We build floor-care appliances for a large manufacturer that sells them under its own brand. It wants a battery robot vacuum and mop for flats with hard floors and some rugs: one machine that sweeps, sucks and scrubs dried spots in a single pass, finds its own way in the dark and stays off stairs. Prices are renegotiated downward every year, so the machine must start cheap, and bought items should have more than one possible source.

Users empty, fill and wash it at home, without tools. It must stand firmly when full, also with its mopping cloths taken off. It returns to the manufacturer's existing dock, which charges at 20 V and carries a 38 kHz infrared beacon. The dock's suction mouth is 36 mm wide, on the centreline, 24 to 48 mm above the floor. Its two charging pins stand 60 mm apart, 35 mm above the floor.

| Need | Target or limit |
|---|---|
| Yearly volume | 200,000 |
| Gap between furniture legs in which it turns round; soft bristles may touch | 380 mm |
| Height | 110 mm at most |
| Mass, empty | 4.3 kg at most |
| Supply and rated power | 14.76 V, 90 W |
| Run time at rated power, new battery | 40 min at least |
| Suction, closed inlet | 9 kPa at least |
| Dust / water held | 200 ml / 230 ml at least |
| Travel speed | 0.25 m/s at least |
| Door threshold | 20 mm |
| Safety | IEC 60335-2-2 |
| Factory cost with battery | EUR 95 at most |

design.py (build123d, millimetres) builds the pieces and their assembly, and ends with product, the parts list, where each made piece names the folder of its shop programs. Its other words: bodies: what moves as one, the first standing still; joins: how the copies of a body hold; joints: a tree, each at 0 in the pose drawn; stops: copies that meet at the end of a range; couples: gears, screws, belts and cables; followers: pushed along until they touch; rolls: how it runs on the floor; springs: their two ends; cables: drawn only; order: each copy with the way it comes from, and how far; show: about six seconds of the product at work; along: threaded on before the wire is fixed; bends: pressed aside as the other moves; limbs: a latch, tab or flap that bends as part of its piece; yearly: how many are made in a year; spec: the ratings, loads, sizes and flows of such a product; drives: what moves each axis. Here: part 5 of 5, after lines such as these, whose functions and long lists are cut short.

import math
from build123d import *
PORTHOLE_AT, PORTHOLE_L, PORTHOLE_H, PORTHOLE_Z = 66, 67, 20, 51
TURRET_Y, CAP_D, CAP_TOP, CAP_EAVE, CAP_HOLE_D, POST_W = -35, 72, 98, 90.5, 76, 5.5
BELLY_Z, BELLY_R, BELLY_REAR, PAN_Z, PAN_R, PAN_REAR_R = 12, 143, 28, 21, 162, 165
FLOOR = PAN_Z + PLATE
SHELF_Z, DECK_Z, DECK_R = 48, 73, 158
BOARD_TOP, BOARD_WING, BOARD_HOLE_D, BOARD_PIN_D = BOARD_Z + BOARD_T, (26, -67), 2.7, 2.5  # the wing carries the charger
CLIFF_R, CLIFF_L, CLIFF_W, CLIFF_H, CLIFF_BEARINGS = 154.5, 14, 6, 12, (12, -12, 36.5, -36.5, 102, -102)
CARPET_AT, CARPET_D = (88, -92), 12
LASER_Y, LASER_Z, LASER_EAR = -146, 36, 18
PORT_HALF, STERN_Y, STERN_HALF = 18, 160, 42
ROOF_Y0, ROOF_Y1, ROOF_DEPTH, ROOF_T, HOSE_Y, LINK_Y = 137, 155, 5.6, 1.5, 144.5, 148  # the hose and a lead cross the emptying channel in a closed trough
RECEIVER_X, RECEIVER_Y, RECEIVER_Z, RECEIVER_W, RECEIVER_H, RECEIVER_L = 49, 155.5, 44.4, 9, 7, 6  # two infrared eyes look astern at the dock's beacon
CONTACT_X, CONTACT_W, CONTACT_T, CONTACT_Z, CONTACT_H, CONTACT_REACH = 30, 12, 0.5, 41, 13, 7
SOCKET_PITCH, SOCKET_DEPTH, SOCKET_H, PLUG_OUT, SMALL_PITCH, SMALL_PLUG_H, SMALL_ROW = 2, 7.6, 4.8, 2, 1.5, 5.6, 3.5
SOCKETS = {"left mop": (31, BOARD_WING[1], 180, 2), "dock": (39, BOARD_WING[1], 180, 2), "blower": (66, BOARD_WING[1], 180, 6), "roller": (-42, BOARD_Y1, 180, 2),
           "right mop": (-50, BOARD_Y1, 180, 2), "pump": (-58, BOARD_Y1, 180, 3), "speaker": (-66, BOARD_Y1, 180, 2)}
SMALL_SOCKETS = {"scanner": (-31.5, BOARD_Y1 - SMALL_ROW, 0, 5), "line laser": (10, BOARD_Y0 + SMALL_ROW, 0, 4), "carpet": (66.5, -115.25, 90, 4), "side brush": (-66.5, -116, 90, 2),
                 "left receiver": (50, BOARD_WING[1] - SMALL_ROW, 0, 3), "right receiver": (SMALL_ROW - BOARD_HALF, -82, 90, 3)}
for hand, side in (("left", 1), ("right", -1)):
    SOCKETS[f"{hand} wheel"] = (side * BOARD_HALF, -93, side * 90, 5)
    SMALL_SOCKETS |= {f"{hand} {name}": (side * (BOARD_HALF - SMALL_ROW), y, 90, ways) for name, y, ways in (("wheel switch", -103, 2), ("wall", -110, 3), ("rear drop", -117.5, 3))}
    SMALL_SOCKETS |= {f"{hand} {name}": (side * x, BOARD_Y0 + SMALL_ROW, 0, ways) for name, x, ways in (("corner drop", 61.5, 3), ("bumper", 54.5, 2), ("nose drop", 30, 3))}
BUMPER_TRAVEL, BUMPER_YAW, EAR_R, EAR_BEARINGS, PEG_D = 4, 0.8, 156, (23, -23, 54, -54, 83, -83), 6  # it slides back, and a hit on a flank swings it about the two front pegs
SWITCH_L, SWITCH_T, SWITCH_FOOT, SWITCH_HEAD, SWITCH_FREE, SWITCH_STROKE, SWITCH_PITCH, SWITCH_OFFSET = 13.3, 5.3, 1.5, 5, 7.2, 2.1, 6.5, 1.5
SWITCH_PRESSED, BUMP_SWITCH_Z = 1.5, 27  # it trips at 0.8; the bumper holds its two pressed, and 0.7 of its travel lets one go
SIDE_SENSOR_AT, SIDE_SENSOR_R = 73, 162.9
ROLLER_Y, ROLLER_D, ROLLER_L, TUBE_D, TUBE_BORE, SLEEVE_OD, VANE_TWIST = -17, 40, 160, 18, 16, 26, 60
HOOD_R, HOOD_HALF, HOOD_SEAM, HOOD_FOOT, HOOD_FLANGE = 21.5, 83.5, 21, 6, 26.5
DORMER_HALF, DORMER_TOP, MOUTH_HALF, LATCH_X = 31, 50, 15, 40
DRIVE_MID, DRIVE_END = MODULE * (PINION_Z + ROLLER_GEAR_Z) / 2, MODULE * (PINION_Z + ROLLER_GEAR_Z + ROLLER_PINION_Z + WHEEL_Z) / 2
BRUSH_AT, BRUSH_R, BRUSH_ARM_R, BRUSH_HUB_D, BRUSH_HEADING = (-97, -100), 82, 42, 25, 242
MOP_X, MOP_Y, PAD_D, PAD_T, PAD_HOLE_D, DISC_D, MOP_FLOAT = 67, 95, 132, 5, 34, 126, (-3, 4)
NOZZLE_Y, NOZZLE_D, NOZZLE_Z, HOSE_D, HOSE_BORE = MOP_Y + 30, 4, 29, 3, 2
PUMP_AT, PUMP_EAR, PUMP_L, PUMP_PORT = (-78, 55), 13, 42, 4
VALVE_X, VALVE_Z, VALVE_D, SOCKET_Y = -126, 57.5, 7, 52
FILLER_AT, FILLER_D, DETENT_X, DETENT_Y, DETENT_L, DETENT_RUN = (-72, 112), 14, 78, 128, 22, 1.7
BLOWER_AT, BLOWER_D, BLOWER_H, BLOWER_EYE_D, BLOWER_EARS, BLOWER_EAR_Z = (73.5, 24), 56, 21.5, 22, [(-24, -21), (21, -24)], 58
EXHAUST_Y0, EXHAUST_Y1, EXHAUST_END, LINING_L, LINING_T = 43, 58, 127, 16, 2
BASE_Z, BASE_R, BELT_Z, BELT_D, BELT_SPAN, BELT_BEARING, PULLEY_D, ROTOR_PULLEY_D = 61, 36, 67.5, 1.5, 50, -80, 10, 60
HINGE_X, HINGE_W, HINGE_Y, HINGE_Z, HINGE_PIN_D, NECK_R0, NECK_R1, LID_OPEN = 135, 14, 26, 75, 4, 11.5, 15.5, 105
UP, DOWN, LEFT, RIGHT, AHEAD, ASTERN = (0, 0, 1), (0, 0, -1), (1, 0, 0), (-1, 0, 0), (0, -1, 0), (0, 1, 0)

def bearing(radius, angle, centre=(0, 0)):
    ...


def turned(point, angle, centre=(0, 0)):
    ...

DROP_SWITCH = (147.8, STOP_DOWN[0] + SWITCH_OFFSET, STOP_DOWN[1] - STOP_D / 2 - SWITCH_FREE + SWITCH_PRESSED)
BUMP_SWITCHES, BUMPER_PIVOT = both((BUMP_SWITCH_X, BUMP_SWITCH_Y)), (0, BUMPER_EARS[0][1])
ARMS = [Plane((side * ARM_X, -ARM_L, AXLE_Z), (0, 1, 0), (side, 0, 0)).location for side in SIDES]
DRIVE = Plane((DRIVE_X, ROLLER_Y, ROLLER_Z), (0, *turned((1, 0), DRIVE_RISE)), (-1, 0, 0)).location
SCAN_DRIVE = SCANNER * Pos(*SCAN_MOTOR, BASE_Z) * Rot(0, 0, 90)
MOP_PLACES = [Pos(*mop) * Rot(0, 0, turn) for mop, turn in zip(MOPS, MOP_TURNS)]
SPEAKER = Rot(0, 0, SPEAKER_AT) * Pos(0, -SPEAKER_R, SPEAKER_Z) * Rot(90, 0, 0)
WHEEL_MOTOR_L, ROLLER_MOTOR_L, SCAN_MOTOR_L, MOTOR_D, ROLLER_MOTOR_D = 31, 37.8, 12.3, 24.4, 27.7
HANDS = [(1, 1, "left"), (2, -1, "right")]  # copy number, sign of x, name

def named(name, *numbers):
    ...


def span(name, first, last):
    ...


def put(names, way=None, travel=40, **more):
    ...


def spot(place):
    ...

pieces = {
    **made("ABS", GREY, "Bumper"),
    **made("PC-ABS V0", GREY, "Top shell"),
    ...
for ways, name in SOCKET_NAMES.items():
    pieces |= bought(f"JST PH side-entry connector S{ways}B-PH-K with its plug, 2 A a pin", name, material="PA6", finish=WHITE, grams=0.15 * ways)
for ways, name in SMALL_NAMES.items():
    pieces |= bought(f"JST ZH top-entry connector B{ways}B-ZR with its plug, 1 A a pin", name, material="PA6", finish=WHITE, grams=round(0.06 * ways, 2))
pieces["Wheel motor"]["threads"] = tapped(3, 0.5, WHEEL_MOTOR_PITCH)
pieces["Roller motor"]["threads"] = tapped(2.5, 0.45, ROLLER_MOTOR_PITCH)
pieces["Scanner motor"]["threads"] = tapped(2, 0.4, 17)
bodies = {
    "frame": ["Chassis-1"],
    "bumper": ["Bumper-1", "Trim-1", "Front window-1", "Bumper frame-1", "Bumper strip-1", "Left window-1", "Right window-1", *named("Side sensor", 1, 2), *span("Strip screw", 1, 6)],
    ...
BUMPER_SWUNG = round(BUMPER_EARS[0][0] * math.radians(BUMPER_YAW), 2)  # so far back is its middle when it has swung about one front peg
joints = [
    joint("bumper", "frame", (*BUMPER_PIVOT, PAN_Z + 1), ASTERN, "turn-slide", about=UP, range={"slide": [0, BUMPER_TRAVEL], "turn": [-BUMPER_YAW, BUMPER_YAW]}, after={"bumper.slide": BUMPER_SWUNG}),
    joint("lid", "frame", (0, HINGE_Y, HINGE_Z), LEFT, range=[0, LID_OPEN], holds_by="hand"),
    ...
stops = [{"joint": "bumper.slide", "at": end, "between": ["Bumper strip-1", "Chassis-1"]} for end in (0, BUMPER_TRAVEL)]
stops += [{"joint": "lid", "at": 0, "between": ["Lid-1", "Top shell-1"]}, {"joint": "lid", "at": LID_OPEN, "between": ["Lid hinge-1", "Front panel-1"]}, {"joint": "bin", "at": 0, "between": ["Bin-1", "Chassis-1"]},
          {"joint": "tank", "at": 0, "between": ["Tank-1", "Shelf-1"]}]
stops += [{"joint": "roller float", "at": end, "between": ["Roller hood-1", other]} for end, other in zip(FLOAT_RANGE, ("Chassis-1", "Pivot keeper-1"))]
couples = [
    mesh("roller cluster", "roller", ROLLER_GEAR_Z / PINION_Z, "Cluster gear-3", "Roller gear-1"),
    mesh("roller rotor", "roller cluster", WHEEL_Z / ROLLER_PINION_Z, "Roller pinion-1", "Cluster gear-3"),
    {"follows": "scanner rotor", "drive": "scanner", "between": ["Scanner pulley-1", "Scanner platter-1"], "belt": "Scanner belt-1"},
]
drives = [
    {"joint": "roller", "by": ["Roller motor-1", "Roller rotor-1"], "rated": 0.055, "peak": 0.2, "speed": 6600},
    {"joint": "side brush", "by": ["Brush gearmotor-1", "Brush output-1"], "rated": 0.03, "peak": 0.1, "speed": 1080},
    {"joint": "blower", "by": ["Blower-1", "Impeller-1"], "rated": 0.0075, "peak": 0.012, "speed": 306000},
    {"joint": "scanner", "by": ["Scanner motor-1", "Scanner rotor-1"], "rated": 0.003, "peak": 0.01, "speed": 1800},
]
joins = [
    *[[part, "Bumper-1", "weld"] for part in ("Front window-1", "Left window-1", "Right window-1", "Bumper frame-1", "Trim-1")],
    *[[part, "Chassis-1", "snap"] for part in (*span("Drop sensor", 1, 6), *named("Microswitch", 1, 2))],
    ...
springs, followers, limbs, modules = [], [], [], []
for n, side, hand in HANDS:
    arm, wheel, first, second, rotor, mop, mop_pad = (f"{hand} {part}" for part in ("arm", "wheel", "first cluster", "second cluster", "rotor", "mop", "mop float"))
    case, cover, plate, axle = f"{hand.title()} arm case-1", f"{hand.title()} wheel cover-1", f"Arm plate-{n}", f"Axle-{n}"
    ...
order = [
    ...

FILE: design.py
    put(["Pump hose-1", "Link hose-1"], in_place="threaded"), put("Duct gasket-1", UP), put("Shelf-1", UP), put(span("Shelf screw", 1, 5), UP), put(["Valve socket-1", "Blower gasket-1", *named("Muffler", 1, 2)], UP),
    put("Tank hose-1", in_place="threaded"), put(["Blower-1", "Impeller-1"], UP), put(named("Blower screw", 1, 2), UP),
    put("@bumper unit", UP, 70), put("Bumper strip-1", DOWN), put(span("Strip screw", 1, 6), DOWN), put(named("Bumper spring", 1, 2), UP, 60),
    put("@board", UP), put(span("Board screw", 1, 4), UP),
    put("@dust bin", UP, 70), put("@top", UP, 80), put(span("Deep screw", 1, 6), DOWN, 80),
    put("Battery-1", DOWN, 55), put("Bottom cover-1", DOWN), put(span("Bottom screw", 1, 6), DOWN),
    put("@brush", DOWN), put("Brush screw-1", DOWN), put("@water tank", ASTERN, 120), *[put(f"@{hand} mop pad", DOWN) for _, _, hand in HANDS],
]


def loom(colours, d, start, *points, end, moves="frame", across=None):
    """Wires side by side: from a plug, through points on the frame, to a point and heading on the body that they feed. Across: from one terminal to the next there."""
    way = [Vector(point) for point in (start[0], *points, end[0])]
    headings = [Vector(start[1]), *[(b - a).normalized() + (c - b).normalized() for a, b, c in zip(way, way[1:], way[2:])], Vector(end[1])]
    headings = [heading.normalized() for heading in headings]
    steps = [Vector(start[2])]
    for heading in headings[1:]:
        steps.append((steps[-1] - heading * steps[-1].dot(heading)).normalized() * 1.05 * d)
    if across:
        steps[-1] = Vector(across) * math.copysign(1, Vector(across).dot(steps[-1]))
    on = ["frame"] * (len(way) - 1) + [moves]
    return [{"d": d, "finish": f"{colour} rubber", "through": [[body, [round(v, 2) for v in point + step * (k - (len(colours) - 1) / 2)], [round(v, 3) for v in heading]]
                                                               for body, point, step, heading in zip(on, way, steps, headings)]} for k, colour in enumerate(colours)]


def plug(name, pins_aside=0):
    """Where wires leave their plug on the main board, which way, and from one pin to the next."""
    if name in SMALL_SOCKETS:
        x, y, turn, _ = SMALL_SOCKETS[name]
        return (*turned((pins_aside * SMALL_PITCH, 0), turn, (x, y)), BOARD_TOP + SMALL_PLUG_H), UP, (*turned((SMALL_PITCH, 0), turn), 0)
    x, y, heading, _ = SOCKETS[name]
    return (*turned((pins_aside * SOCKET_PITCH, -PLUG_OUT), heading, (x, y)), BOARD_TOP + SOCKET_H / 2), (*bearing(1, heading), 0), (*turned((SOCKET_PITCH, 0), heading), 0)


def over(name, way, pins_aside=0, run=6):
    """The crest of the bend in which wires leave a top-entry plug toward a bearing."""
    x, y, z = plug(name, pins_aside)[0]
    return *bearing(run, way, (x, y)), z + run * 0.8


def mirrored(side, *points):
    return [(side * x, y, z) for x, y, z in points]


def tabs(place, d, length):
    """The middle between a motor's two tabs and the way into them; and from one tab to the other."""
    along = lambda point: tuple((place * Pos(point)).position - place.position)
    return {"end": (spot(place * Pos(0, 0, -length - 2.5)), along(UP)), "across": along((0, 2 * d / 3, 0))}


# Rails: the pack, 14.76 V, on two 7 A blades a pole and through a 12 A fuse: 6.1 A at full suction, 10.4 A with every motor at its peak. The motor rail, 14.76 V, lies behind
#   a MOSFET and a latch; either button, a lifted wheel or the 100 ms watchdog, which also resets the controller, clears the latch and stops the pump, without the firmware.
#   5 V 3 A come from a step-down converter that the pack or the dock feeds; the start button or the dock wakes it, the controller holds it on, and off the board draws 0.1 mA.
#   3.3 V 0.6 A from a regulator. The dock's 20 V 1.2 A charge the pack through a stand-alone charger: 1 A, 16.8 V, with thermistor, precharge and timer.
# Wheel motors: an H-bridge each, which limits at 1 A, the peak of 0.7 N m; encoder to the controller; plugs "wheel". Wheel-drop switches: plugs "wheel switch".
# Roller motor, 2 A peak, side brush, 0.5 A, and mop motors, 1 A each: a resettable fuse, a low-side MOSFET, a diode and a shunt each, by which the controller sees a stall;
#   plugs "roller", "side brush", "left mop", "right mop".
# Blower, 3.4 A on two pairs behind a 5 A fuse: its own driver on the motor rail, with speed input and output; plug "blower". Pump, 5 V 0.2 A: a MOSFET; plug "pump", the only PH plug of three ways.
# Scanner: switched 5 V to the fixed coil, data to the navigation module, a MOSFET for its motor; plug "scanner". Line laser: switched 5 V, data to that module; plug "line laser".
# Drop, wall and carpet sensors, dock receivers and bumper switches: to the controller, each on a plug of its own. Speaker: amplifier; plug "speaker".
#   Three-way plugs carry 3.3 V; the carpet sensor takes 5 V, so its plug has four ways and the line laser's supply pins.
PAIR, SENSOR, SWITCH = ("red", "black"), ("red", "black", "white"), ("black", "white")
POWER_WIRE, SIGNAL_WIRE = 1.2, 0.8  # AWG 24 and 28
SENSOR_TOP, MOP_CAN, CONTACT_Y = PAN_Z + CLIFF_H, (52, 7, FLOOR + 12), STERN_Y - CONTACT_REACH
DOCK_WAY = [(50, -54, 59), (80, -36, 55), (98.5, -10, 44), (98.5, 20, 44), (100, 46, 44), (118, 62, 44), (129, 84, 44), (121.5, 101.5, 44), (102, 119, 44), (60, 138, 44)]
# The scanner's leads lie in a loop of 250 mm over the roller hood, so that the top stands beside the robot while they are plugged in
SCANNER_LOOP = [(-31.5, -69, 63), (-29, -58, 57.5), (-21, -38, 57.5), (-15, -8, 58.5), (-8, 19, 63), (10, 26, 64), (28, 12, 62), (32, -20, 58.5), (26, -47, 57), (10, -58, 55)]
cables = [
    *loom(["red"], POWER_WIRE, plug("dock", -0.5), *DOCK_WAY, (44, 143, 44), end=((CONTACT_X + 3, CONTACT_Y - 3.5, CONTACT_Z + 1.1), (-1, 1, -0.3))),
    *loom(["black"], POWER_WIRE, plug("dock", 0.5), *[(x, y, z + 1.4) for x, y, z in DOCK_WAY], (44, 142, 46), *[(x, LINK_Y, SHELF_Z - 1) for x in (PORT_HALF + 8, 0, -PORT_HALF + 1)],
          (-PORT_HALF - 5, LINK_Y, SHELF_Z - 1.6), end=((-CONTACT_X - 3, CONTACT_Y - 3.5, CONTACT_Z + 1.1), (-1, 0.3, -0.6))),
    *loom(SENSOR, SIGNAL_WIRE, plug("left receiver"), over("left receiver", 180), (55, -52, 63), (80, -33, 57), *[(x + 0.8, y + 0.4, z - 1.9) for x, y, z in DOCK_WAY[2:-1]], (60, 135, 41),
          end=((RECEIVER_X, RECEIVER_Y - RECEIVER_L, RECEIVER_Z), ASTERN)),
    *loom(SENSOR, SIGNAL_WIRE, plug("right receiver"), over("right receiver", -135), (-84, -58, 67), (-85, -25, 67), (-88, 8, 70), (-90, 34, 64), (-92, 50, 47), (-99, 60, 44), (-118, 68, 44),
          (-128, 86, 44), (-102, 119, 44), (-60, 136, 44), end=((-RECEIVER_X, RECEIVER_Y - RECEIVER_L, RECEIVER_Z), ASTERN)),

    *loom(("red", "red", "black", "black", "white", "blue"), POWER_WIRE, plug("blower"), (68, -40, 64), end=((BLOWER_AT[0], BLOWER_AT[1] - BLOWER_D / 2 + 0.2, 67), ASTERN)),
    *loom(PAIR, POWER_WIRE, plug("left mop"), (41, -53, 56), (76, -31, 54), (94.5, -10, 41), (94.5, 20, 40), (97, 46, 39), (116, 62, 37), (129, 80, 36),
          end=(spot(MOP_PLACES[0] * Pos(MOP_CAN)), (-1, 0.2, 0)), across=(0, 0, 14)),
    *loom(PAIR, POWER_WIRE, plug("right mop"), (-60, -64, 60), (-80, -40, 62), (-94, 0, 65), (-95, 28, 64), (-96, 46, 47), (-112, 60, 42), (-129, 77, 39),
          end=(spot(MOP_PLACES[1] * Pos(MOP_CAN)), LEFT), across=(0, 0, 10)),
    *loom(PAIR, POWER_WIRE, plug("roller"), (-54, -64, 57), (-68, -50, 57), (-67, -26, 57), (-48, -8, 60), (-36, 6, 59), moves="roller float", **tabs(DRIVE * Pos(DRIVE_END, 0), ROLLER_MOTOR_D, ROLLER_MOTOR_L)),
    *loom(PAIR, SIGNAL_WIRE, plug("pump", -0.5), (-66, -62, 63), (-72, -35, 64), (-62, 0, 65), (-60, 32, 64), (-62, 52, 53), end=((PUMP_AT[0] + 16, PUMP_AT[1], FLOOR + 16.8), DOWN), across=(4, 0, 0)),
    *loom(PAIR, SIGNAL_WIRE, plug("side brush"), over("side brush", -90), (-85, -113, 67), (-93, -107, 63), end=((BRUSH_AT[0] + 2, BRUSH_AT[1] - 2, FLOOR + 31), DOWN), across=(6, 0, 0)),
    *loom(PAIR, SIGNAL_WIRE, plug("speaker"), (-74, -58, 65), (-90, -25, 69), (-98, 10, 69), (-101, 34, 62), (-115, 43, 54), (-138, 42.5, 54), end=(spot(SPEAKER * Pos(0, 0, -5)), (-1, -0.3, 0)), across=(0, 0, 6)),
    *loom(SENSOR, SIGNAL_WIRE, plug("scanner", 1), over("scanner", 180, 1, 5), *[(x + 1.5, y, z) for x, y, z in SCANNER_LOOP], (-1, -51, 52), end=((-4, TURRET_Y - 7, BASE_Z - 1.6), UP)),
    *loom(PAIR, SIGNAL_WIRE, plug("scanner", -1.5), over("scanner", 180, -1.5, 5), *[(x - 1.8, y, z - 2) for x, y, z in SCANNER_LOOP], (-15, -62, 49), (-40, -62, 46.5),
          end=(spot(SCAN_DRIVE * Pos(-1.2, 0, -SCAN_MOTOR_L - 1.5)), ASTERN), across=(2 * MOTOR_D / 3, 0, 0)),
    *loom((*SENSOR, "blue"), SIGNAL_WIRE, plug("line laser"), over("line laser", 0), (9.5, -145, 66), end=((9, LASER_Y - 3, LASER_Z + 19), DOWN)),
    *loom(SENSOR, SIGNAL_WIRE, plug("carpet", -0.5), over("carpet", 90, -0.5), (84, -114, 65), (88, -106, 52), (88, -96, 36), end=((*CARPET_AT, BELLY_Z + 10), DOWN)),
]
for n, side, hand in HANDS:
    outboard, to_arm = (side, 0, 0), mirrored(side, (92, -86, 59), (92, -70, 56), (77, -60, 55), (68, -54, 44))
    drop_sensor = lambda k: ((*bearing(CLIFF_R - 2.5, side * CLIFF_BEARINGS[k]), SENSOR_TOP), DOWN)
    leaving = lambda name, way: (plug(f"{hand} {name}"), over(f"{hand} {name}", side * way))
    cables += [
        *loom(PAIR, POWER_WIRE, plug(f"{hand} wheel", side * 1.5), *[(x, y + 1, z + 1) for x, y, z in to_arm], moves=f"{hand} arm", **tabs(ARMS[n - 1], MOTOR_D, WHEEL_MOTOR_L)),
        *loom(SENSOR, SIGNAL_WIRE, plug(f"{hand} wheel", -side), *[(x + side * 2, y - 2, z - 1) for x, y, z in to_arm], end=(spot(ARMS[n - 1] * Pos(9.3, 0, -WHEEL_MOTOR_L - 6)), outboard), moves=f"{hand} arm"),
        *loom(SWITCH, SIGNAL_WIRE, *leaving("wheel switch", 90), *mirrored(side, (104, -86, 63), (126, -79, 62), (132, -64, 63), (133, -44, 67), (140, -29, 70.8), (148, -18, 60), (148, -17, 43)),
              end=((side * DROP_SWITCH[0], DROP_SWITCH[1] + SWITCH_L / 2, DROP_SWITCH[2] + 3.5), AHEAD)),
        *loom(SENSOR, SIGNAL_WIRE, *leaving("wall", 90), *mirrored(side, (104, -88, 65), (124, -81, 65), (131, -68, 69), (136, -52, 71.2), (143.5, -42, 71), (146.8, -41, 60)),
              end=((*bearing(SIDE_SENSOR_R - 4, side * SIDE_SENSOR_AT), PORTHOLE_Z), (*bearing(1, side * SIDE_SENSOR_AT), 0)), moves="bumper"),
        *loom(SENSOR, SIGNAL_WIRE, *leaving("rear drop", 90), *mirrored(side, (104, -91, 61), (128, -81, 60), (130.5, -62, 61), (131, -30, 65), (139.5, -12, 71), (148, 2, 59), (149, 24, 45)), end=drop_sensor(4)),
        *loom(SWITCH, SIGNAL_WIRE, *leaving("bumper", 0), *mirrored(side, (55.5, -141, 60), (57, -135, 45)), end=((*BUMP_SWITCHES[n - 1], BUMP_SWITCH_Z + SWITCH_T), DOWN)),
        *loom(SENSOR, SIGNAL_WIRE, *leaving("corner drop", 50), *mirrored(side, (75, -133, 62), (84, -125, 47)), end=drop_sensor(2)),
        *loom(SENSOR, SIGNAL_WIRE, *leaving("nose drop", 0), (side * 31, -146, 58), end=drop_sensor(0)),
    ]


def cleaning(turns, roll):
    """Every brush, both mops, the blower and the scanner turning while the robot rolls."""
    return {"roll": roll, "roller": 1080 * turns, "side brush": 360 * turns, "left mop": -360 * turns, "right mop": 360 * turns, "scanner": 360 * turns, "blower": -1440 * turns}


product = {
    "name": "Robot vacuum and mop",
    "yearly": 200000,
    "pieces": pieces, "bodies": bodies, "joins": joins, "joints": joints, "stops": stops, "couples": couples, "followers": followers, "limbs": limbs, "drives": drives, "springs": springs,
    "bends": [["Bellows-1", "Roller hood-1"]],
    "rolls": {"along": AHEAD, "wheels": [["left wheel", "Tyre-1"], ["right wheel", "Tyre-2"], ["caster wheel", "Caster wheel-1"]]},
    "cables": cables,
    "order": order,
    "show": [
        {"move": cleaning(2, 300), "seconds": 2.5, "steady": True},
        {"move": {"bumper.slide": BUMPER_TRAVEL}, "seconds": 0.3},
        {"move": {"bumper.slide": BUMPER_SWUNG}, "seconds": 0.1},
        {"move": {"bumper.turn": BUMPER_YAW}, "seconds": 0.1},
        {"move": {"bumper.turn": 0}, "seconds": 0.1},
        {"move": {**cleaning(3, 150), "bumper.slide": 0}, "seconds": 1.2, "steady": True},
        {"move": {"lid": LID_OPEN}, "seconds": 0.8},
        {"move": {"bin": 45}, "seconds": 0.6},
        {"move": {"bin": 0}, "seconds": 0.5},
        {"move": {"lid": 0}, "seconds": 0.7},
    ],
    "spec": {"size": [341, None, 98], "grams": 3800, "volts": 14.76, "watts": 90, "flows": [
        {"of": "water", "in": [*FILLER_AT, VALVE_Z], "out": [MOP_X, NOZZLE_Y, PAN_Z + 1], "bore": 1},
        {"of": "air", "in": [0, ROLLER_Y + MOUTH_HALF - 3, HOOD_FOOT - 1], "out": [EXHAUST_END - 2, (EXHAUST_Y0 + EXHAUST_Y1) / 2, VALVE_Z], "bore": 6}]},
}
